We need a swing-out rotor for microplates, to go in the benchtop centrifuge we already sell to screening and PCR labs. They spin plates all day and don't want liquid creeping up one side of the wells. It should take two stacks, each of up to three standard SBS plates or one deep-well plate: 128 x 86 mm, up to 50 mm high and 280 g. At the machine's 4,500 rpm I want at least 2,000 x g in every well of the bottom plate. At rest the plates should hang within 5 degrees of level. The plate holders must come out by hand for cleaning.

The machine is fixed. The bowl is 320 mm across, with 125 mm from floor to lid. The motor cone is 22 mm at its foot, tapers 1:5, is 23 mm long and has an M8 thread in its end. Its foot is 8 mm above the bowl floor. Run-up takes 20 s and braking 15 s. Users have a 5 mm hex key and tighten to about 5 N m. The rotor has to come off without a puller or loose bits. A sensor in the floor reads magnets on a 25 mm radius; this rotor's code is 15, 165, 195 and 345 degrees. Keep it under 3 kg empty and balanced to G 6.3, with stresses below a third of yield. It gets neutral cleaner, 70% ethanol and a 121 C autoclave.

We'd make about 300 a year. It's a mid-priced accessory: cost matters, but safety comes first. We're an ordinary instrument maker with our own machining and sheet metal, and we can buy castings, forgings, extrusions, mouldings, rubber, grinding and coatings nearby.

**Design reasoning**

**What 4,500 rpm asks for**

The angular speed is 471 rad/s. I rate each side for 310 g, a tenth above the brief.

- Plates, all taken at a radius of 120 mm: 0.31 kg x 471² x 0.12 m = 8.3 kN.
- An empty carrier of 0.43 kg, centred at about 103 mm: 9.8 kN.
- Total 18.1 kN. I take 18.4 kN per carrier, or 9.2 kN on each of its two pivots.

The carrier's own mass costs more load than the plates do.

**Fitting two swinging stacks in the bowl**

1. **The plates' long sides lie along the pivot axes.** With the long sides radial, a 50 mm stack that just touched a 39 mm wide centre bridge would sweep 326 mm, and the bowl is 320 mm. Turned this way, with pivots 80 mm from the axis, the carriers sweep 288 mm and the stack's top edge passes the bridge with 8 mm to spare.

2. **The plate floor hangs 21 mm below the pivots.** Swung out, its middle runs at 101 mm. A well ending 3 mm above it runs at 98 mm and gets 2,200 x g.
   - A loaded carrier's centre of mass lies about 11 mm below the pins. A floor 9 mm higher would leave 2 to 3 mm, and pin friction could then hold the plates some 15 to 20 degrees off level.
   - A floor 9 mm lower would make the carrier's foot strike the bowl floor as it swings.

3. **Four stub pins, not two through rods.** A rod at pivot height would pass through the plates. The pins sit in the yoke, and the carriers have slots that open downward. Load holds the closed slot ends on the pins, and a carrier lifts straight off. With closed holes, the pins would have to come out each time.

**Carrying the pull across the rotor**

4. **The yoke is an H-shaped plate of aluminium 7075-T7351, 26 mm thick.** Two arched beams join opposite pins, so the carriers' pulls cancel in them. The bridge carries the hub and ties the beams together against their own outward pull.
   - Each arm is 23 x 26 mm. The pull acts 16.5 mm off its middle: 15 MPa tension + 66 MPa bending = about 82 MPa, from the pins' pull alone.
   - The yoke's volume is about 0.38 litre, or 1.1 kg. In steel it would take the whole 3 kg.
   - Hollows 21 mm deep, open below, lighten it and give room for balance cuts.

5. **The pins are 17-4PH stainless, shrunk into 14 mm bores.**
   - At the bore's mouth, 9.2 kN x 5.1 mm on a 14 mm section gives 175 MPa in bending, against a yield of about 1,000 MPa.
   - The 15.9 mm journal bears over about 6.75 mm: 86 MPa.
   - Each pin also pulls itself outward along its axis with about 0.95 kN, its washer and screw included. It goes in from inside the fork, so its flange stops it even if the grip weakens.
   - The flange can't stop a pin from creeping inward, and at 121 C as little as 0.002 mm of grip may be left. An 18 x 3 mm washer on the pin's outer end, held by an M5 screw, locks it that way too.

**A carrier that is light and doesn't fold**

6. **A bent tray on a milled stirrup.** A 2 mm tray hung by its ends would see 8,300 N x 125 mm / 8 on a section modulus of 56 mm³, over 2,000 MPa. A carrier milled whole from a block would turn most of the block into chips. So the sheet locates the plates, and the stirrup carries them on a 125 x 84 mm bed.

7. **The stirrup is 7075-T6, ribbed below.** Two 7 mm ribs, a 4.5 mm deck and two wings give a section modulus of about 2,250 mm³ at mid-span. Treated as a simple beam, 9.2 kN x 41 mm gives about 170 MPa. The ears' legs beside the slots, 2 x 11 x 9 mm, see about 46 MPa.

8. **The tray is 5052-H32.** Its nest is 128.45 x 86.25 mm, which leaves an SBS plate 0.7 to 0.8 mm of play. A 1 mm EPDM pad lies inside the plate's skirt, backs wells that end 1 mm above the floor and covers the tray screws.

**Getting on and off the motor cone**

9. **A separate hub in 7075-T6.** Made in one with the yoke, it would need a far thicker block. Apart, its taper and its locating spigot can be turned in one chucking.
   - 5 N m on M8 draws down with about 3.1 kN. At a friction of 0.1 the taper then holds about 15 N m.
   - With all 3.1 kg of loaded rotor taken at 120 mm, braking in 15 s needs 1.4 N m.

10. **The screw also pushes the rotor off.** A 1:5 taper can stick. The screw's collar is trapped between hub and yoke. After four turns, or 5 mm, it meets the yoke and lifts the rotor, with 7 mm of shank still in the shaft. The screw stays with the rotor.

11. **The magnets sit in a 6061-T6 ring under the hub.** The hub shuts their pockets. The four places form two opposite pairs, so they balance.

**Making 300 a year**

- Yoke: milled from plate on both faces, bores reamed, then balanced and anodised. A casting would need tooling and could hide pores in a part that must not burst.
- Hub, ring and screw: turned. The hub gets milled flats and the screw a broached hex.
- Pins: turned, tapped and ground, with fillets at the flange. Their washers are turned from the same steel.
- Stirrup: sawn from an extruded U section and milled. The slots are cut from both ends, and their 16 mm width lets a smaller cutter finish them.
- Tray: laser-cut and bent with one radius, with open corners as bend reliefs. The nest is milled after bending.
- Pad: laser-cut from sheet.
- Bought: four M5x30, four M5x12 and six M3 screws, four 4 x 2 mm SmCo magnets, and a tube of pivot grease.

**Putting it together**

1. Warm the yoke to 120 C, wet its bores with sealant and slide in the pins, chilled in dry ice, from inside the forks. Once all is at room temperature, screw a washer to each pin's outer end with thread lock, at 1 N m.
2. Put the tie-down screw into the yoke from below and close it in with the hub and four M5 screws.
3. Glue the magnets into the ring and screw it under the hub. Check the balance.
4. Screw each tray to its stirrup and bond the pad over the screws. Pair the carriers by weight.
5. Grease the pins, hang the carriers, check the swing and proof-spin.

**Check against the brief**

| Target | Verdict |
| --- | --- |
| SBS plates, 50 mm stack | Met; 8 mm clear of the bridge |
| 280 g each side | Sized for 310 g; strength to be tested |
| 2,000 x g in the bottom plate | Met; about 2,200 at the middle wells |
| Level within 5 degrees | To be tested; about 4 degrees at a friction of 0.1 |
| Holders out by hand | Met; about 4.3 N |
| Bowl 320 mm, 125 mm to the lid | Met; 288 mm swept, top edge 110 mm above the floor, code ring 4 mm and swinging carriers about 6 mm above it |
| Cone, M8, 5 mm key | Cone and key met in size; the taper must be blued to a gauge. The screw reaches 12 mm into the shaft, and the brief doesn't give the thread's depth: to be asked of the buyer |
| Run-up, braking, 5 N m | Met; about 15 N m held, 1.4 N m needed |
| Off without puller or loose bits | Met in layout; jacking effort to be tested |
| Sensor code | Positions met; signal to be tested |
| Under 3 kg | Met; 1.64 kg allowed for the bare rotor + 2 x 0.43 kg = 2.5 kg |
| G 6.3 | Not assured yet, and to be tested; the limit is about 33 g mm, and carriers paired within 0.2 g use 21. The rest lets the radii of their centres of mass differ by only 0.03 mm, but the places of the pin bores and of the stirrups' seats have just the general tolerance, ±0.1 to 0.15 mm: both need a closer one before release |
| A third of yield | Missed locally |
| Cleaning and autoclave | To be tested; the pins keep as little as 0.002 mm of grip at 121 C, and the lighter fit they need will leave them to their lock and sealant there |
| Mid price | Not costed; parts, finishing and balancing must be priced at 300 a year before release |

The stress shortfall is at the pin bores, with estimated peaks of 240 to 300 MPa, and at the tray's corners, at about 147 of 193 MPa. The stirrup's ribs at mid-span, at about 170 of 503 MPa, and the stirrup's and pins' fillets also lie at or slightly over a third. Before release, the yoke needs thicker arms around the pin bores and a lighter shrink fit, which will let go at 121 C and leave the pins to their washers and screws, until the peaks fall below about 130 MPa, a third of T7351's yield. The tray's corners, which may see only 64 MPa, the stirrup's ribs, and the stirrup's and pins' fillets must be made stronger too, all within the 0.5 kg in hand and with the 18.4 kN worked out again for the added mass. The model doesn't have these changes yet: it still has the old arms, shrink fit, corners, ribs and fillets. A proof spin and a fatigue test must then settle the rating, and no lab may run the rotor before that, because one that breaks at speed can hurt someone. 7075-T6 can also suffer stress corrosion around shrunk pins, so the yoke's plate is overaged to T7351, for which the program lists T6 as the nearest grade. The sealant still matters.

Three more trade-offs remain. A well 25 mm higher in the stack gets only about 1,650 x g. The low side lips guide only the bottom plate sideways; the upper ones rely on their stacking rims. The pins must be greased again after every autoclave.

design.py (build123d, millimetres) builds the pieces and their assembly, and ends with product, the parts list, where each made piece names the folder of its shop programs. Its other words: bodies: what moves as one, the first standing still; joins: how the copies of a body hold; joints: a tree, each at 0 in the pose drawn; after: joints that move first; holds_by: the pair that keeps a setting, or hand, or load; lifts_off: kept on by its weight, or free to be pulled out; stops: copies that meet at the end of a range; order: each copy with the way it comes from, and how far; show: about six seconds of the product at work; comes_out: pulls right out; beside: lies by the product; hosted: borne by the machine named in part_of; part_of: the larger machine; carries: the load of its use; yearly: how many are made in a year; spec: the ratings, loads, sizes and flows of such a product; turn: leaves its place by turning; tolerances: datums, sizes and fits that matter, by piece.

FILE: design.py
from math import cos, radians, sin, tan

from build123d import *


EDGE, BREAK = 1, 0.5  # chamfers on outlines, and on small edges
BLEND_R = 4  # floors of the hollows and roots of the ribs
DRILL_POINT = 140

# Code ring
RING_T, RING_BORE = 4, 30
RING_SCREWS = [(0, -22), (0, 22)]
MAGNET_D, MAGNET_T, MAGNET_PLAY = 4, 2, 0.2
CODE_R, CODE_ANGLES = 25, (15, 165, 195, 345)  # four of 24 places, in balanced pairs

# Hub
HUB_D, HUB_H, HUB_FOOT = 66, 37, 6
SPIGOT_D, SPIGOT_H, SPIGOT_PLAY = 24, 3, 0.01
CONE_D, CONE_TOP_D, CONE_H = 22, 17, 25  # seat for the motor's 1:5 cone
CONE_LEAD = 4  # a 45 degree funnel finds the shaft's end
CONE_MOUTH = CONE_D - (CONE_D - CONE_TOP_D) * CONE_LEAD / CONE_H
HUB_SCREWS = [(x, y) for x in (-10, 10) for y in (-18, 18)]
M5_CLEAR, M5_BORE, M5_BORE_DEPTH, M8_CLEAR = 5.5, 10, 17, 9

# Yoke
YOKE_L, YOKE_W, YOKE_T = 198, 244, 26
BEAM_R, BRIDGE_W, FORK_W = 190, 39, 154
SHOULDER_X, ARM_Y = 64, 100
ARM_W = ARM_Y - FORK_W / 2
ROOT_R, TIP_R, NOTCH_R, SHOULDER_R, JAW_R = 15, 8, 6.5, 5, 2
HOLE_D, HOLES = 12, [(x, y) for x in (-50.5, 50.5) for y in (-97, 97)]
PIVOT_X, PIN_BORE = 80, 14
HEAD_HOLE = 14.5
M5_CORE, M5_THREAD, M5_DRILLED = 4.2, 12, 15
HOLLOWS = [(44, 26, 28), (100, 70, 26)]  # y, length and width: they lighten bridge and beams from below
HOLLOW_DEPTH, HOLLOW_R = 21, 8
DRAIN_W, DRAIN_DEPTH = 5, 5  # lets spills out of the screw's chamber

# Pivot pin, shrunk in: chilled in dry ice, it slides into the yoke, which is at 120 C and wet with a sealant that stays soft
PIN_TIGHT, PIN_L = 0.035, 22.5  # still tight in the autoclave
PIN_D = PIN_BORE + PIN_TIGHT
EASE, EASE_L = 0.05, 8  # the shank thins toward the flange and spares the bore's mouth
FLANGE_D, FLANGE_T, FLANGE_RIM, FLANGE_R = 20, 1, 0.3, 0.4  # holds the pin against its outward pull, and guides the ear
LAND_D, LAND_H = 16, 0.1  # the flange meets the yoke only where the journal backs it
JOURNAL_D, JOURNAL_L, JOURNAL_EASE = 15.9, 8, 0.05  # crowned toward its root, so that it bears evenly as the arm bends
JOURNAL_TIP = 2  # left straight, and gauged there
WASHER_D, WASHER_T, PIN_SCREW_L = 18, 3, 12  # on the outer end, they lock the pin should its grip let go

# Tie-down screw
HEAD_D, HEAD_PROUD = 14, 3
KEY_AF, KEY_DEPTH, KEY_PILOT, KEY_DRILLED, KEY_MOUTH = 5.1, 6, 5.2, 8, 7  # for a 5 mm hex key, ISO 2936
COLLAR_D, COLLAR_T = 18, 3  # keeps it captive and jacks the rotor off its cone
SHANK_D, SHANK_L, PITCH, THREAD_L, WAIST_D = 8, 29, 1.25, 26, 6.2  # M8, 12 deep in a shaft that ends 2 short of the cone's top
TURNS = 4  # until the collar meets the yoke, with 7 of the shank still in the shaft
CHAMBER_H = SPIGOT_H + COLLAR_T + TURNS * PITCH
HEAD_TOP = YOKE_T - SPIGOT_H + HEAD_PROUD

# Tray, bent from sheet
SHEET_T, BEND_R = 2, 2
SPACE_L, SPACE_W = 129.2, 87
NEST_L, NEST_W, NEST_R = 128.45, 86.25, 0.5  # SBS nest (ANSI/SLAS 1), cut into the bends so that the plate's base lies flat
WALL_W, WALL_H, WALL_SHOULDER = 86, 33, 18  # the walls reach past the flange of a third plate
LIP_L, LIP_H = 102, 11
NECK_W, NECK_R = 77, 2.5  # bend reliefs at the lips' ends
TRAY_L, TRAY_W = SPACE_L + 2 * SHEET_T, SPACE_W + 2 * SHEET_T
SCREW_PITCH, TRAY_HOLE = 90, 4  # under the pad
TRAY_SCREWS = [(0, -SCREW_PITCH / 2), (0, SCREW_PITCH / 2)]

# Pad
PAD_L, PAD_W, PAD_T = 101, 67, 1  # no higher than the lowest wells of an SBS plate

# Stirrup, about the pivot axis
FLOOR_DROP = 21  # swung out, the ends of the lowest plate run at a radius of 120
STIRRUP_W, STIRRUP_L, BAR_T = 38, 151.5, 12
LEAD_W, LEAD_H = 2, 4  # leads the carrier into the fork
BAR_DEPTH, FOOT_L = 26, 80  # the bar deepens to a flat foot, on which the carrier stands on the bench
RIB_T, DECK_T, WEB_T = 7, 4.5, 7  # hollow from below: two ribs, and a cross web for each screw
BAY_W, BAY_L = STIRRUP_W - 2 * RIB_T, SCREW_PITCH - WEB_T
BED_L, BED_W, WING_ROOT, WING_TIP = 125, 84, 6, 2  # two wings bear the tray's floor out to the plate's skirt
EAR_T, EAR_TOP, EAR_CORNER, CROTCH_R = 9, 25, 4, 4.1  # the tray's walls lean on the ears at speed
WALL_LEAN = (STIRRUP_L - TRAY_L) / 2 - EAR_T  # each wall's top slants out to its ear
WALL_PRESS = (0.1, 0.3)  # free, it is set so much further, and presses on the ear once fitted
SLOT_W, SLOT_DEPTH, SLOT_R = 16, 11.5, 2  # through the ear and well past the pin's tip, open downward
SLOT_MOUTH, SLOT_FLARE = 22, 7
BAR_TOP = -FLOOR_DROP - SHEET_T
BAR_BOTTOM, FOOT_Z = BAR_TOP - BAR_T, BAR_TOP - BAR_DEPTH
M3_CORE, M3_THREAD, M3_DRILLED = 2.5, 7, 9
M3_CLEAR, M3_SINK = 3.6, 6.8

# Grease tube
TUBE_D, TUBE_L, TUBE_SHOULDER = 17, 71, 2
SEAM_W, SEAM_L, SEAM_T = 23, 3, 1
CAP_D, CAP_TIP_D, CAP_L = 10.5, 8, 18

# Places
YOKE_Z = RING_T + HUB_H
PIVOT_Z = YOKE_Z + YOKE_T / 2
SCREW_Z = YOKE_Z + SPIGOT_H
POSE = 50
LEFT = Location((-PIVOT_X, 0, PIVOT_Z))
RIGHT = Location((PIVOT_X, 0, PIVOT_Z), (0, -POSE, 0))
CARRIERS = (LEFT, RIGHT)
TUBE_AT = Location((-40, -147, TUBE_D / 2), (0, 0, -3.5))
CODE = [(CODE_R * cos(radians(a)), CODE_R * sin(radians(a))) for a in CODE_ANGLES]


def point_length(d):
    return d / 2 / tan(radians(DRILL_POINT / 2))


def turned(profile):
    """A solid of revolution about z, from its (radius, z) corners."""
    with BuildPart() as part:
        with BuildSketch(Plane.XZ):
            Polygon(*profile, align=None)
        revolve(axis=Axis.Z)
    return part.part


def tapped_hole(d, core, thread, drilled):
    """The room of a blind tapped hole, from z = 0 downward."""
    return turned([(0, 0), (0, -drilled - point_length(core)), (core / 2, -drilled),
                   (core / 2, -thread), (d / 2, -thread), (d / 2, 0)])


def pocket(outline, depth, radius):
    """The room of a milled pocket with a rounded floor, from z = 0 upward."""
    with BuildPart() as room:
        extrude(outline, depth, dir=(0, 0, 1))
        fillet(room.edges().group_by(Axis.Z)[-1], radius)
    return room.part


def corners(sketch, x, y_from=0, y_to=YOKE_W):
    """The corners of a symmetric sketch at +-x, between two distances from the x axis."""
    return [v for v in sketch.vertices() if abs(abs(v.X) - x) < 0.01 and y_from - 0.01 < abs(v.Y) < y_to + 0.01]


def yoke_outline():
    with BuildSketch() as plan:
        Rectangle(YOKE_L, YOKE_W)
        for side in (-1, 1):
            with Locations((0, side * (YOKE_W / 2 - BEAM_R))):
                Circle(BEAM_R, mode=Mode.INTERSECT)
        with GridLocations(YOKE_L, YOKE_W, 2, 2):  # flats for the pins
            Rectangle(YOKE_L - 2 * SHOULDER_X, YOKE_W - 2 * ARM_Y, mode=Mode.SUBTRACT)
        with GridLocations(YOKE_L, 0, 2, 1):  # forks
            Rectangle(YOKE_L - BRIDGE_W, FORK_W, mode=Mode.SUBTRACT)
        fillet(corners(plan, BRIDGE_W / 2), ROOT_R)
        fillet(corners(plan, SHOULDER_X, y_from=ARM_Y + NOTCH_R), SHOULDER_R)
        fillet(corners(plan, SHOULDER_X, y_to=ARM_Y), NOTCH_R)
        fillet(corners(plan, YOKE_L / 2, y_from=FORK_W / 2 + JAW_R), TIP_R)
        fillet(corners(plan, YOKE_L / 2, y_to=FORK_W / 2), JAW_R)
    return plan.sketch


def make_yoke():
    outline, thread, r = yoke_outline(), tapped_hole(5, M5_CORE, M5_THREAD, M5_DRILLED), PIN_BORE / 2
    hollows = {y: pocket(RectangleRounded(*size, HOLLOW_R), HOLLOW_DEPTH, BLEND_R) for y, *size in HOLLOWS}
    pin_bore = turned([(0, 0), (r + BREAK, 0), (r, BREAK), (r, ARM_W - BREAK), (r + BREAK, ARM_W), (0, ARM_W)])
    with BuildPart() as yoke:
        extrude(outline, YOKE_T)
        with Locations(*HOLES):
            Hole(HOLE_D / 2)
        Hole(HEAD_HOLE / 2)
        with BuildSketch():  # takes the hub's spigot and the screw's collar
            Circle(SPIGOT_D / 2)
        extrude(amount=CHAMBER_H, mode=Mode.SUBTRACT)
        levels = yoke.edges().group_by(Axis.Z)
        chamfer(levels[0] + levels[-1], EDGE)
        for y, hollow in hollows.items():
            with Locations((0, -y), (0, y)):
                add(hollow, mode=Mode.SUBTRACT)
        with BuildSketch():  # drain
            Rectangle(DRAIN_W, HUB_D)
        extrude(amount=DRAIN_DEPTH, mode=Mode.SUBTRACT)
        with Locations(*[(x, y, YOKE_T / 2) for x in (-PIVOT_X, PIVOT_X) for y in (-ARM_Y, FORK_W / 2)]):
            add(pin_bore, rotation=(-90, 0, 0), mode=Mode.SUBTRACT)
        with Locations(*HUB_SCREWS):
            add(thread, rotation=(180, 0, 0), mode=Mode.SUBTRACT)
    return yoke.part


def make_hub():
    r, spigot, top = HUB_D / 2, (SPIGOT_D - SPIGOT_PLAY) / 2, HUB_H + SPIGOT_H
    blank = turned([(CONE_MOUTH / 2 + CONE_LEAD, 0), (r, 0), (r, HUB_H), (spigot, HUB_H), (spigot, top - BREAK), (spigot - BREAK, top),
                    (M8_CLEAR / 2, top), (M8_CLEAR / 2, CONE_H), (CONE_TOP_D / 2, CONE_H), (CONE_MOUTH / 2, CONE_LEAD)])
    thread = tapped_hole(3, M3_CORE, M3_THREAD, M3_DRILLED)
    with BuildPart() as hub:
        add(blank)
        with BuildSketch(Plane.XY.offset(HUB_FOOT)):  # flats, flush with the bridge
            with GridLocations(BRIDGE_W + HUB_D, 0, 2, 1):
                Rectangle(HUB_D, HUB_D)
        extrude(amount=HUB_H, mode=Mode.SUBTRACT)
        with Locations(Plane.XY.rotated((180, 0, 0))):
            with Locations(*HUB_SCREWS):
                CounterBoreHole(M5_CLEAR / 2, M5_BORE / 2, M5_BORE_DEPTH)
            with Locations(*RING_SCREWS):
                add(thread, mode=Mode.SUBTRACT)
    return hub.part


def make_code_ring():
    with BuildPart() as ring:
        with BuildSketch():
            Circle(HUB_D / 2)
            Circle(RING_BORE / 2, mode=Mode.SUBTRACT)
        extrude(amount=RING_T)
        chamfer(ring.edges().group_by(Axis.Z)[0], BREAK)
        with Locations(Plane.XY.offset(RING_T)), Locations(*CODE):
            Hole((MAGNET_D + MAGNET_PLAY) / 2, MAGNET_T + MAGNET_PLAY)
        with Locations(Plane.XY.rotated((180, 0, 0))), Locations(*RING_SCREWS):
            CounterSinkHole(M3_CLEAR / 2, M3_SINK / 2, counter_sink_angle=90)
    return ring.part


def pin_outline():
    """Half of the pin's section: journal, flange and shank."""
    shank, neck, rim = PIN_D / 2, (PIN_D - EASE) / 2, FLANGE_D / 2
    journal, root, end = JOURNAL_D / 2, (JOURNAL_D - JOURNAL_EASE) / 2, -FLANGE_T - JOURNAL_L
    with BuildSketch() as half:
        with BuildLine():
            TangentArc((journal, end + JOURNAL_TIP), (root, -FLANGE_T), tangent=(0, 1))
            Polyline((root, -FLANGE_T), (rim - EDGE, -FLANGE_T), (rim, -FLANGE_RIM), (rim, -LAND_H), (LAND_D / 2, 0), (neck, 0))
            TangentArc((shank, EASE_L), (neck, 0), tangent=(0, -1))
            Polyline((shank, EASE_L), (shank, PIN_L - EDGE), (shank - BREAK, PIN_L), (0, PIN_L),
                     (0, end), (journal - BREAK, end), (journal, end + BREAK), (journal, end + JOURNAL_TIP))
        make_face()
        fillet(corners(half, root) + corners(half, neck), FLANGE_R)
    return half.sketch


def make_pivot_pin():
    outline, thread = pin_outline(), tapped_hole(5, M5_CORE, M5_THREAD, M5_DRILLED)
    with BuildPart() as pin:
        revolve(Plane.XZ * outline, Axis.Z)
        with Locations((0, 0, PIN_L)):
            add(thread, mode=Mode.SUBTRACT)
    return pin.part


def make_pin_washer():
    hole, rim = M5_CLEAR / 2, WASHER_D / 2
    return turned([(hole, 0), (rim, 0), (rim, WASHER_T - BREAK), (rim - BREAK, WASHER_T), (hole, WASHER_T)])


def make_tie_down_screw():
    shank, waist, collar, head, pilot = SHANK_D / 2, WAIST_D / 2, COLLAR_D / 2, HEAD_D / 2, KEY_PILOT / 2
    floor = HEAD_TOP - KEY_DRILLED
    blank = turned([(0, -SHANK_L), (shank - EDGE, -SHANK_L), (shank, EDGE - SHANK_L), (shank, THREAD_L - SHANK_L),
                    (waist, THREAD_L - SHANK_L), (waist, 0), (collar, 0), (collar, COLLAR_T), (head, COLLAR_T),
                    (head, HEAD_TOP - BREAK), (head - BREAK, HEAD_TOP), (KEY_MOUTH / 2, HEAD_TOP),
                    (pilot, HEAD_TOP - KEY_MOUTH / 2 + pilot), (pilot, floor), (0, floor - point_length(KEY_PILOT))])
    with BuildPart() as screw:
        add(blank)
        with BuildSketch(Plane.XY.offset(HEAD_TOP)):
            RegularPolygon(KEY_AF / 2, 6, major_radius=False)
        extrude(amount=-KEY_DEPTH, mode=Mode.SUBTRACT)
    return screw.part


def stirrup_outline():
    outer, inner = STIRRUP_L / 2, STIRRUP_L / 2 - EAR_T
    with BuildSketch() as side:
        Polygon((0, FOOT_Z), (FOOT_L / 2, FOOT_Z), (outer - LEAD_W, BAR_BOTTOM), (outer, BAR_BOTTOM + LEAD_H),
                (outer, EAR_TOP), (inner, EAR_TOP), (inner, BAR_TOP), (0, BAR_TOP), align=None)
        mirror(about=Plane.YZ)
        fillet(corners(side, inner, y_to=-BAR_TOP), CROTCH_R)
    return side.sketch


def slot_outline():
    """A round seat for the pin, and a slot that flares out between the ribs."""
    r, mouth = SLOT_W / 2, SLOT_MOUTH / 2
    with BuildSketch() as slot:
        Polygon((0, 0), (0, FOOT_Z), (mouth, FOOT_Z), (mouth, BAR_TOP - SLOT_FLARE), (r, BAR_TOP), (r, 0), align=None)
        mirror(about=Plane.YZ)
        Circle(r)
    return slot.sketch


def make_stirrup():
    side, outline, seat = STIRRUP_W / 2, stirrup_outline(), slot_outline()
    bay = pocket(RectangleRounded(BAY_W, BAY_L, HOLLOW_R), BAR_DEPTH - DECK_T, BLEND_R)
    slot = pocket(seat, SLOT_DEPTH, SLOT_R) + extrude(offset(seat, BREAK, kind=Kind.INTERSECTION), EDGE, taper=45)
    thread = tapped_hole(3, M3_CORE, M3_THREAD, M3_DRILLED)
    with BuildPart() as stirrup:
        extrude(Plane.YZ * outline, BED_W / 2, both=True)
        with BuildSketch(Plane.XZ) as section:  # the wings' undersides
            Polygon((0, FOOT_Z), (side, FOOT_Z), (side, BAR_TOP - WING_ROOT), (BED_W / 2, BAR_TOP - WING_TIP),
                    (BED_W / 2, EAR_TOP), (0, EAR_TOP), align=None)
            mirror(about=Plane.YZ)
            fillet(corners(section, side, y_to=WING_ROOT - BAR_TOP), BLEND_R)
        extrude(amount=STIRRUP_L, both=True, mode=Mode.INTERSECT)
        with BuildSketch() as plan:  # the wings' ends
            Rectangle(BED_W, BED_L)
            Rectangle(STIRRUP_W, STIRRUP_L)
            fillet(corners(plan, side, y_to=BED_L / 2), BLEND_R)
        extrude(amount=STIRRUP_L, both=True, mode=Mode.INTERSECT)
        flanks = stirrup.faces().filter_by(Plane.YZ).filter_by_position(Axis.X, -side - EDGE, side + EDGE)
        chamfer([e for e in flanks.edges() if abs(e.center().Y) > STIRRUP_L / 2 - LEAD_W or e.center().Z < BAR_BOTTOM], EDGE)
        with BuildSketch(Plane.XZ):  # the ears' top corners
            with Locations((-side, EAR_TOP), (side, EAR_TOP)):
                RegularPolygon(EAR_CORNER, 4)
        extrude(amount=STIRRUP_L / 2, both=True, mode=Mode.SUBTRACT)
        with Locations((0, 0, FOOT_Z)), GridLocations(0, SCREW_PITCH, 1, 3):
            add(bay, mode=Mode.SUBTRACT)
        with PolarLocations(0, 2), Locations(Plane.XZ.offset(-STIRRUP_L / 2)):
            add(slot, mode=Mode.SUBTRACT)
        with Locations(Plane.XY.offset(BAR_TOP)), Locations(*TRAY_SCREWS):
            add(thread, mode=Mode.SUBTRACT)
    return stirrup.part


def channel(inside, nest, height, lean=0):
    """The section of the floor and two bent-up sides, with the nest at their feet and a lead-in at their tops."""
    inner, outer = inside / 2, inside / 2 + SHEET_T
    with BuildSketch() as section:
        Polygon((0, 0), (outer, 0), (outer + lean, height), (inner + lean + EDGE, height), (inner + lean, height - EDGE),
                (inner, SHEET_T), (0, SHEET_T), align=None)
        mirror(about=Plane.YZ)
        fillet(corners(section, outer, y_to=0), BEND_R + SHEET_T)
        fillet(corners(section, inner, y_to=SHEET_T), BEND_R)
        with Locations((0, SHEET_T)):
            RectangleRounded(nest, height, NEST_R, align=(Align.CENTER, Align.MIN), mode=Mode.SUBTRACT)
    return section.sketch


def tray_reliefs():
    """The four open corners, from the lips' ends to the end walls' bends."""
    root = SPACE_L / 2 - BEND_R
    with BuildSketch() as reliefs:
        Polygon((NECK_W / 2, LIP_L / 2), (TRAY_W, LIP_L / 2), (TRAY_W, root), (WALL_W / 2, root), align=None)
        fillet(corners(reliefs, NECK_W / 2), NECK_R)
        mirror(about=Plane.YZ)
        mirror(about=Plane.XZ)
    return reliefs.sketch


def make_tray():
    walls, lips, reliefs = channel(SPACE_L, NEST_L, WALL_H, WALL_LEAN), channel(SPACE_W, NEST_W, LIP_H), tray_reliefs()
    with BuildPart() as tray:
        extrude(Plane.YZ * walls, WALL_W / 2, both=True)
        with BuildSketch(Plane.XZ):  # the end walls taper to the ears
            Polygon((0, 0), (WALL_W / 2, 0), (WALL_W / 2, WALL_SHOULDER), (STIRRUP_W / 2, WALL_H), (0, WALL_H), align=None)
            mirror(about=Plane.YZ)
        extrude(amount=TRAY_L, both=True, mode=Mode.INTERSECT)
        extrude(Plane.XZ * lips, LIP_L / 2 + NECK_R, both=True)
        extrude(reliefs, LIP_H, both=True, mode=Mode.SUBTRACT)
        with Locations(Plane.XY.offset(SHEET_T)), Locations(*TRAY_SCREWS):
            CounterSinkHole(TRAY_HOLE / 2, M3_SINK / 2, counter_sink_angle=90)
    return tray.part


def make_pad():
    """White rubber on the tray's closed floor: it lies inside the lowest plate's skirt and backs the wells."""
    with BuildPart() as pad:
        with BuildSketch():
            Rectangle(PAD_W, PAD_L)
        extrude(amount=PAD_T)
    return pad.part


def socket_screw(profile, key, depth):
    blank = turned(profile)
    with BuildPart() as screw:
        add(blank)
        with BuildSketch(screw.faces().sort_by(Axis.Z)[-1]):
            RegularPolygon(key / 2, 6, major_radius=False)
        extrude(amount=-depth, mode=Mode.SUBTRACT)
    return screw.part


def make_cap_screw(length):  # ISO 4762 M5
    return socket_screw([(0, -length), (2.5, -length), (2.5, 0), (4.25, 0), (4.25, 5), (0, 5)], 4, 2.75)


def make_flat_screw(length):  # ISO 10642 M3
    return socket_screw([(0, -length), (1.5, -length), (1.5, -1.86), (3.36, 0), (0, 0)], 2, 1.3)


def make_magnet():
    return turned([(0, 0), (MAGNET_D / 2, 0), (MAGNET_D / 2, MAGNET_T), (0, MAGNET_T)])


def make_grease_tube():
    """Round at the shoulder and pinched flat at the seam, with its cap on."""
    cap = turned([(0, 0), (TUBE_D / 2, 0), (CAP_D / 2, TUBE_SHOULDER), (CAP_TIP_D / 2, CAP_L - EDGE), (CAP_TIP_D / 2 - EDGE, CAP_L), (0, CAP_L)])
    sections = [(0, TUBE_D, TUBE_D), (0.35, TUBE_D + 0.5, TUBE_D - 0.5), (0.7, 0.8 * SEAM_W, 0.65 * TUBE_D), (1, SEAM_W, SEAM_T)]
    with BuildPart() as tube:
        for share, wide, high in sections:
            with BuildSketch(Plane.YZ.offset(share * TUBE_L)):
                Ellipse(wide / 2, high / 2)
        loft()
        extrude(tube.faces().sort_by(Axis.X)[-1], SEAM_L)
        add(cap, rotation=(0, -90, 0))
    return tube.part


if __name__ == "__main__":
    pin, stirrup, tray, pad = make_pivot_pin(), make_stirrup(), make_tray(), make_pad()
    hub_screw, tray_screw, ring_screw, magnet = make_cap_screw(30), make_flat_screw(8), make_flat_screw(10), make_magnet()
    pin_washer, pin_screw = make_pin_washer(), make_cap_screw(PIN_SCREW_L)
    assembly = Compound(children=[
        Location((0, 0, YOKE_Z)) * make_yoke(),  # Yoke-1
        Location((0, 0, RING_T)) * make_hub(),  # Hub-1
        Location((0, 0, 0)) * make_code_ring(),  # Code ring-1
        Location((0, 0, SCREW_Z)) * make_tie_down_screw(),  # Tie-down screw-1
        *[Location((x, s * FORK_W / 2, PIVOT_Z), (-90 * s, 0, 0)) * pin for x in (-PIVOT_X, PIVOT_X) for s in (-1, 1)],  # Pivot pin
        *[Location((x, s * ARM_Y, PIVOT_Z), (-90 * s, 0, 0)) * pin_washer for x in (-PIVOT_X, PIVOT_X) for s in (-1, 1)],  # Pin washer
        *[Location((x, s * (ARM_Y + WASHER_T), PIVOT_Z), (-90 * s, 0, 0)) * pin_screw for x in (-PIVOT_X, PIVOT_X) for s in (-1, 1)],  # Pin screw, thread lock
        *[at * stirrup for at in CARRIERS],  # Stirrup
        *[at * Location((0, 0, BAR_TOP)) * tray for at in CARRIERS],  # Tray
        *[at * Location((0, 0, -FLOOR_DROP)) * pad for at in CARRIERS],  # Pad
        *[at * Location((x, y, -FLOOR_DROP)) * tray_screw for at in CARRIERS for x, y in TRAY_SCREWS],  # Tray screw, thread lock
        *[Location((x, y, RING_T + M5_BORE_DEPTH), (180, 0, 0)) * hub_screw for x, y in HUB_SCREWS],  # Hub screw, thread lock
        *[Location((x, y, 0), (180, 0, 0)) * ring_screw for x, y in RING_SCREWS],  # Ring screw, thread lock
        *[Location((x, y, RING_T - MAGNET_T - MAGNET_PLAY)) * magnet for x, y in CODE],  # Code magnet
        TUBE_AT * make_grease_tube(),  # Grease tube-1
    ])


def copies(name, *numbers):
    return [f"{name}-{n}" for n in numbers]


def carrier(n):
    return [f"Stirrup-{n}", f"Tray-{n}", f"Pad-{n}", *copies("Tray screw, thread lock", 2 * n - 1, 2 * n)]


def carrier_steps(n):
    stirrup, tray, pad, *screws = carrier(n)
    above = CARRIERS[n - 1].z_axis.direction
    return [{"put": [stirrup]}, *[{"put": put, "from": above, "travel": LIFT} for put in ([tray], screws, [pad])]]


UP, DOWN = [0, 0, 1], [0, 0, -1]
LIFT = 50  # takes a carrier off its pins
PINS, MAGNETS = copies("Pivot pin", 1, 2, 3, 4), copies("Code magnet", 1, 2, 3, 4)
PIN_WASHERS, PIN_SCREWS = copies("Pin washer", 1, 2, 3, 4), copies("Pin screw, thread lock", 1, 2, 3, 4)
HUB_BOLTS, RING_BOLTS = copies("Hub screw, thread lock", 1, 2, 3, 4), copies("Ring screw, thread lock", 1, 2)
EAR_GRIP = [-PIVOT_X, (EAR_T - STIRRUP_L) / 2, PIVOT_Z + EAR_TOP - EAR_CORNER]
KEY_AT = [0, 0, SCREW_Z + HEAD_TOP]
UNDONE = 360 * TURNS
PULLS = {"Pad": 8300, "Stirrup": 18400}  # N at 4,500 rpm: 310 g of plates, and the same with the carrier's own mass

product = {
    "name": "Swing-out centrifuge rotor for 2 x 3 microplates",
    "yearly": 300,
    "part_of": "benchtop centrifuge",
    "pieces": {
        "Yoke": {"folder": "yoke", "material": "aluminium 7075-T6", "finish": "#1b1f27 anodised aluminium"},
        "Hub": {"folder": "hub", "material": "aluminium 7075-T6", "finish": "#1b1f27 anodised aluminium"},
        "Code ring": {"folder": "code_ring", "material": "aluminium 6061-T6", "finish": "aluminium"},
        "Tie-down screw": {"folder": "tie_down_screw", "material": "stainless steel 17-4PH", "finish": "stainless steel",
                           "threads": [{"male": True, "d": SHANK_D, "pitch": PITCH, "from": [0, 0, THREAD_L - SHANK_L], "to": [0, 0, -SHANK_L]}]},
        "Pivot pin": {"folder": "pivot_pin", "material": "stainless steel 17-4PH", "finish": "stainless steel"},
        "Pin washer": {"folder": "pin_washer", "material": "stainless steel 17-4PH", "finish": "stainless steel"},
        "Stirrup": {"folder": "stirrup", "material": "aluminium 7075-T6", "finish": "#2c2e34 anodised aluminium"},
        "Tray": {"folder": "tray", "material": "aluminium 5052-H32", "finish": "#2b2b2e anodised aluminium"},
        "Pad": {"folder": "pad", "material": "rubber EPDM", "finish": "#f6f8fc plastic"},
        "Tray screw, thread lock": {"bought": "ISO10642 M3x8", "material": "stainless steel 304"},
        "Ring screw, thread lock": {"bought": "ISO10642 M3x10", "material": "stainless steel 304"},
        "Hub screw, thread lock": {"bought": "ISO4762 M5x30", "material": "stainless steel 304"},
        "Pin screw, thread lock": {"bought": "ISO4762 M5x12", "material": "stainless steel 304"},
        "Code magnet": {"bought": "MAGNET 4x2", "material": "magnet SmCo"},  # keeps its field in the autoclave
        "Grease tube": {"bought": "tube of pivot grease, 10 g", "material": "LDPE", "finish": "white plastic", "grams": 12},
    },
    "bodies": {"bench": ["Grease tube-1"],
               "rotor": ["Yoke-1", "Hub-1", "Code ring-1", *PINS, *PIN_WASHERS, *PIN_SCREWS, *MAGNETS, *HUB_BOLTS, *RING_BOLTS],
               "left carrier": carrier(1), "right carrier": carrier(2), "screw": ["Tie-down screw-1"]},
    "joins": [*[[pin, "Yoke-1", "press"] for pin in PINS],
              *[[magnet, "Code ring-1", "glue"] for magnet in MAGNETS],
              ["Pad-1", "Tray-1", "glue"], ["Pad-2", "Tray-2", "glue"]],  # bonded all over with a steam-proof adhesive, which seals the screws
    "joints": [
        {"name": "run", "type": "hinge", "on": "bench", "moves": "rotor", "at": [0, 0, RING_T + CONE_H / 2], "axis": UP, "hosted": True},
        # The carriers work from 0 to 90 degrees without stops; upside down they would drop off their pins
        {"name": "left", "type": "turn-slide", "on": "rotor", "moves": "left carrier", "at": LEFT.position, "axis": UP,
         "about": [0, 1, 0], "range": {"slide": [0, LIFT]}, "comes_out": True, "lifts_off": True, "holds_by": "load"},
        {"name": "right", "type": "turn-slide", "on": "rotor", "moves": "right carrier", "at": RIGHT.position, "axis": UP,
         "about": [0, -1, 0], "range": {"slide": [0, LIFT]}, "after": {"right.turn": -POSE}, "lifts_off": True, "holds_by": "load"},
        # Turned on, with the collar against the yoke, it jacks the rotor off its cone on nearly five full threads
        {"name": "tie-down", "type": "screw", "on": "rotor", "moves": "screw", "at": [0, 0, SCREW_Z], "axis": UP,
         "pitch": PITCH, "range": [0, UNDONE], "hosted": True},
    ],
    "stops": [{"joint": "tie-down", "at": 0, "between": ["Tie-down screw-1", "Hub-1"]},
              {"joint": "tie-down", "at": UNDONE, "between": ["Tie-down screw-1", "Yoke-1"]}],
    "beside": ["Grease tube-1"],
    "order": [
        {"put": ["Yoke-1"]},
        {"put": copies("Pivot pin", 1, 3), "from": [0, 1, 0], "travel": 30},
        {"put": copies("Pivot pin", 2, 4), "from": [0, -1, 0], "travel": 30},
        {"put": copies("Pin washer", 1, 3), "from": [0, -1, 0], "travel": 25},
        {"put": copies("Pin washer", 2, 4), "from": [0, 1, 0], "travel": 25},
        {"put": copies("Pin screw, thread lock", 1, 3), "from": [0, -1, 0], "travel": 25},
        {"put": copies("Pin screw, thread lock", 2, 4), "from": [0, 1, 0], "travel": 25},
        {"put": ["Tie-down screw-1"], "from": DOWN, "travel": 35},
        {"put": ["Hub-1"], "from": DOWN, "travel": 35},
        {"put": HUB_BOLTS, "from": DOWN, "travel": 55},
        {"group": "code ring", "steps": [{"put": ["Code ring-1"]}, {"put": MAGNETS, "from": UP, "travel": 10}]},
        {"put": ["@code ring"], "from": DOWN, "travel": 10},
        {"put": RING_BOLTS, "from": DOWN, "travel": 15},
        {"group": "left carrier", "steps": carrier_steps(1)},
        {"put": ["@left carrier"], "from": UP, "travel": LIFT},
        {"group": "right carrier", "steps": carrier_steps(2)},
        {"put": ["@right carrier"], "turn": {"at": RIGHT.position, "axis": [0, 1, 0], "angle": POSE}, "from": UP, "travel": LIFT},
        {"put": ["Grease tube-1"], "from": UP, "travel": 20},
    ],
    "show": [{"move": {"right.turn": -POSE}, "seconds": 0.7},
             {"move": {"run": 360, "left.turn": 90, "right.turn": 90 - POSE}, "seconds": 2, "steady": True},
             {"move": {"run": 1080}, "seconds": 1.8, "steady": True},
             {"move": {"run": 1440, "left.turn": 0, "right.turn": -POSE}, "seconds": 2, "steady": True}],
    "tolerances": {
        "Yoke": {"general": "ISO 2768-fH", "features": [
            {"at": [0, 0, CHAMBER_H - COLLAR_T], "d": SPIGOT_D, "size": "H6", "position": 0.02},
            *[{"at": [x, s * (ARM_Y - ARM_W / 2), YOKE_T / 2], "size": "H6"} for x in (-PIVOT_X, PIVOT_X) for s in (-1, 1)],
            *[{"at": [x, s * FORK_W / 2, YOKE_T / 2], "place": 0.04} for x in (-SHOULDER_X, SHOULDER_X) for s in (-1, 1)]]},
        "Hub": {"general": "ISO 2768-fH", "features": [  # the cone is blued to the host's gauge, and bears on four fifths of its face
            {"at": [(SPIGOT_D - SPIGOT_PLAY) / 2, 0, HUB_H + SPIGOT_H / 2], "size": "h6", "position": 0.02, "ra": 0.8}]},
        "Pivot pin": {"general": "ISO 2768-fH", "features": [
            {"at": [PIN_D / 2, 0, PIN_L - EASE_L], "size": "js5", "ra": 0.4},
            {"at": [JOURNAL_D / 2, 0, EDGE - FLANGE_T - JOURNAL_L], "size": "h7", "ra": 0.4},
            {"at": [JOURNAL_D / 2 + 2 * FLANGE_R, 0, -FLANGE_T], "place": 0.03}]},
        "Stirrup": {"general": "ISO 2768-fH", "features": [
            *[{"at": [0, s * (STIRRUP_L - EAR_T) / 2, SLOT_W / 2], "size": "H9"} for s in (-1, 1)],
            *[{"at": [0, s * STIRRUP_L / 2, SLOT_W], "place": 0.04} for s in (-1, 1)]]},
    },
    "carries": [{"on": [pad], "newtons": 3.1} for pad in ("Pad-1", "Pad-2")],  # 310 g at rest
    "spec": {
        "rpm": 4500, "rcf": 2716,
        "grams": 1640,
        "range_c": [-20, 50], "celsius": [-20, 50],
        "meets": ["water", "ethanol", "autoclave"],
        "mates": [["Tray-1", "SBS nest"]],
        "loads": [{"on": f"{piece}-{n}", "newtons": pull, "way": -at.z_axis.direction}
                  for piece, pull in PULLS.items() for n, at in enumerate(CARRIERS, 1)],
        "acts": [
            {"act": "lift", "mate": "motor shaft cone", "grip": "Yoke-1", "at": [0, -ARM_Y, PIVOT_Z], "by": ["weight"],
             "curve": [[0, 0], [1, 24], [40, 24]], "source": "worked"},
            {"act": "rotor fix with the hex key", "joint": "tie-down", "from": UNDONE, "to": 0, "grip": "Tie-down screw-1", "at": KEY_AT, "hold": "Yoke-1",
             "by": [["Tie-down screw-1", "Hub-1"], "thread of the motor shaft"],
             "curve": [[UNDONE, 30], [40, 30], [0, 5000]], "source": "worked"},
            {"act": "bucket hang", "joint": "left.slide", "from": LIFT, "to": 0, "grip": "Stirrup-1", "at": EAR_GRIP, "hold": "Yoke-1",
             "by": ["weight"], "curve": [[LIFT, -4.3], [0.5, -4.3], [0, 0]], "source": "worked"},
            {"act": "check the swing", "joint": "left.turn", "from": 0, "to": 90, "grip": "Tray-1", "hold": "Yoke-1",
             "at": [-PIVOT_X - SPACE_W / 2, 0, PIVOT_Z + BAR_TOP + LIP_H / 2], "by": ["weight", "grease"],
             "curve": [[0, 0.1], [30, 1.1], [60, 1.9], [90, 2.1]], "source": "worked"},
            {"act": "plate in nest", "mate": "SBS plate", "at": [-PIVOT_X, 0, PIVOT_Z - FLOOR_DROP], "hold": "Tray-1",
             "by": ["weight"], "curve": [[0, 0.6], [60, 0.6]], "source": "worked"},
            {"act": "lift a carrier off its pins", "joint": "left.slide", "from": 0, "to": LIFT, "grip": "Stirrup-1", "at": EAR_GRIP,
             "hold": "Yoke-1", "by": ["weight"], "curve": [[0, 0], [0.5, 4.3], [LIFT, 4.3]], "source": "worked"},
            {"act": "undo the rotor with the hex key", "joint": "tie-down", "from": 0, "to": UNDONE, "grip": "Tie-down screw-1", "at": KEY_AT, "hold": "Yoke-1",
             "by": [["Tie-down screw-1", "Hub-1"], ["Tie-down screw-1", "Yoke-1"], "thread of the motor shaft", "grip of the motor's cone"],
             "curve": [[0, 4000], [40, 30], [UNDONE - 20, 30], [UNDONE, 2000]], "source": "worked"},
        ],
    },
}
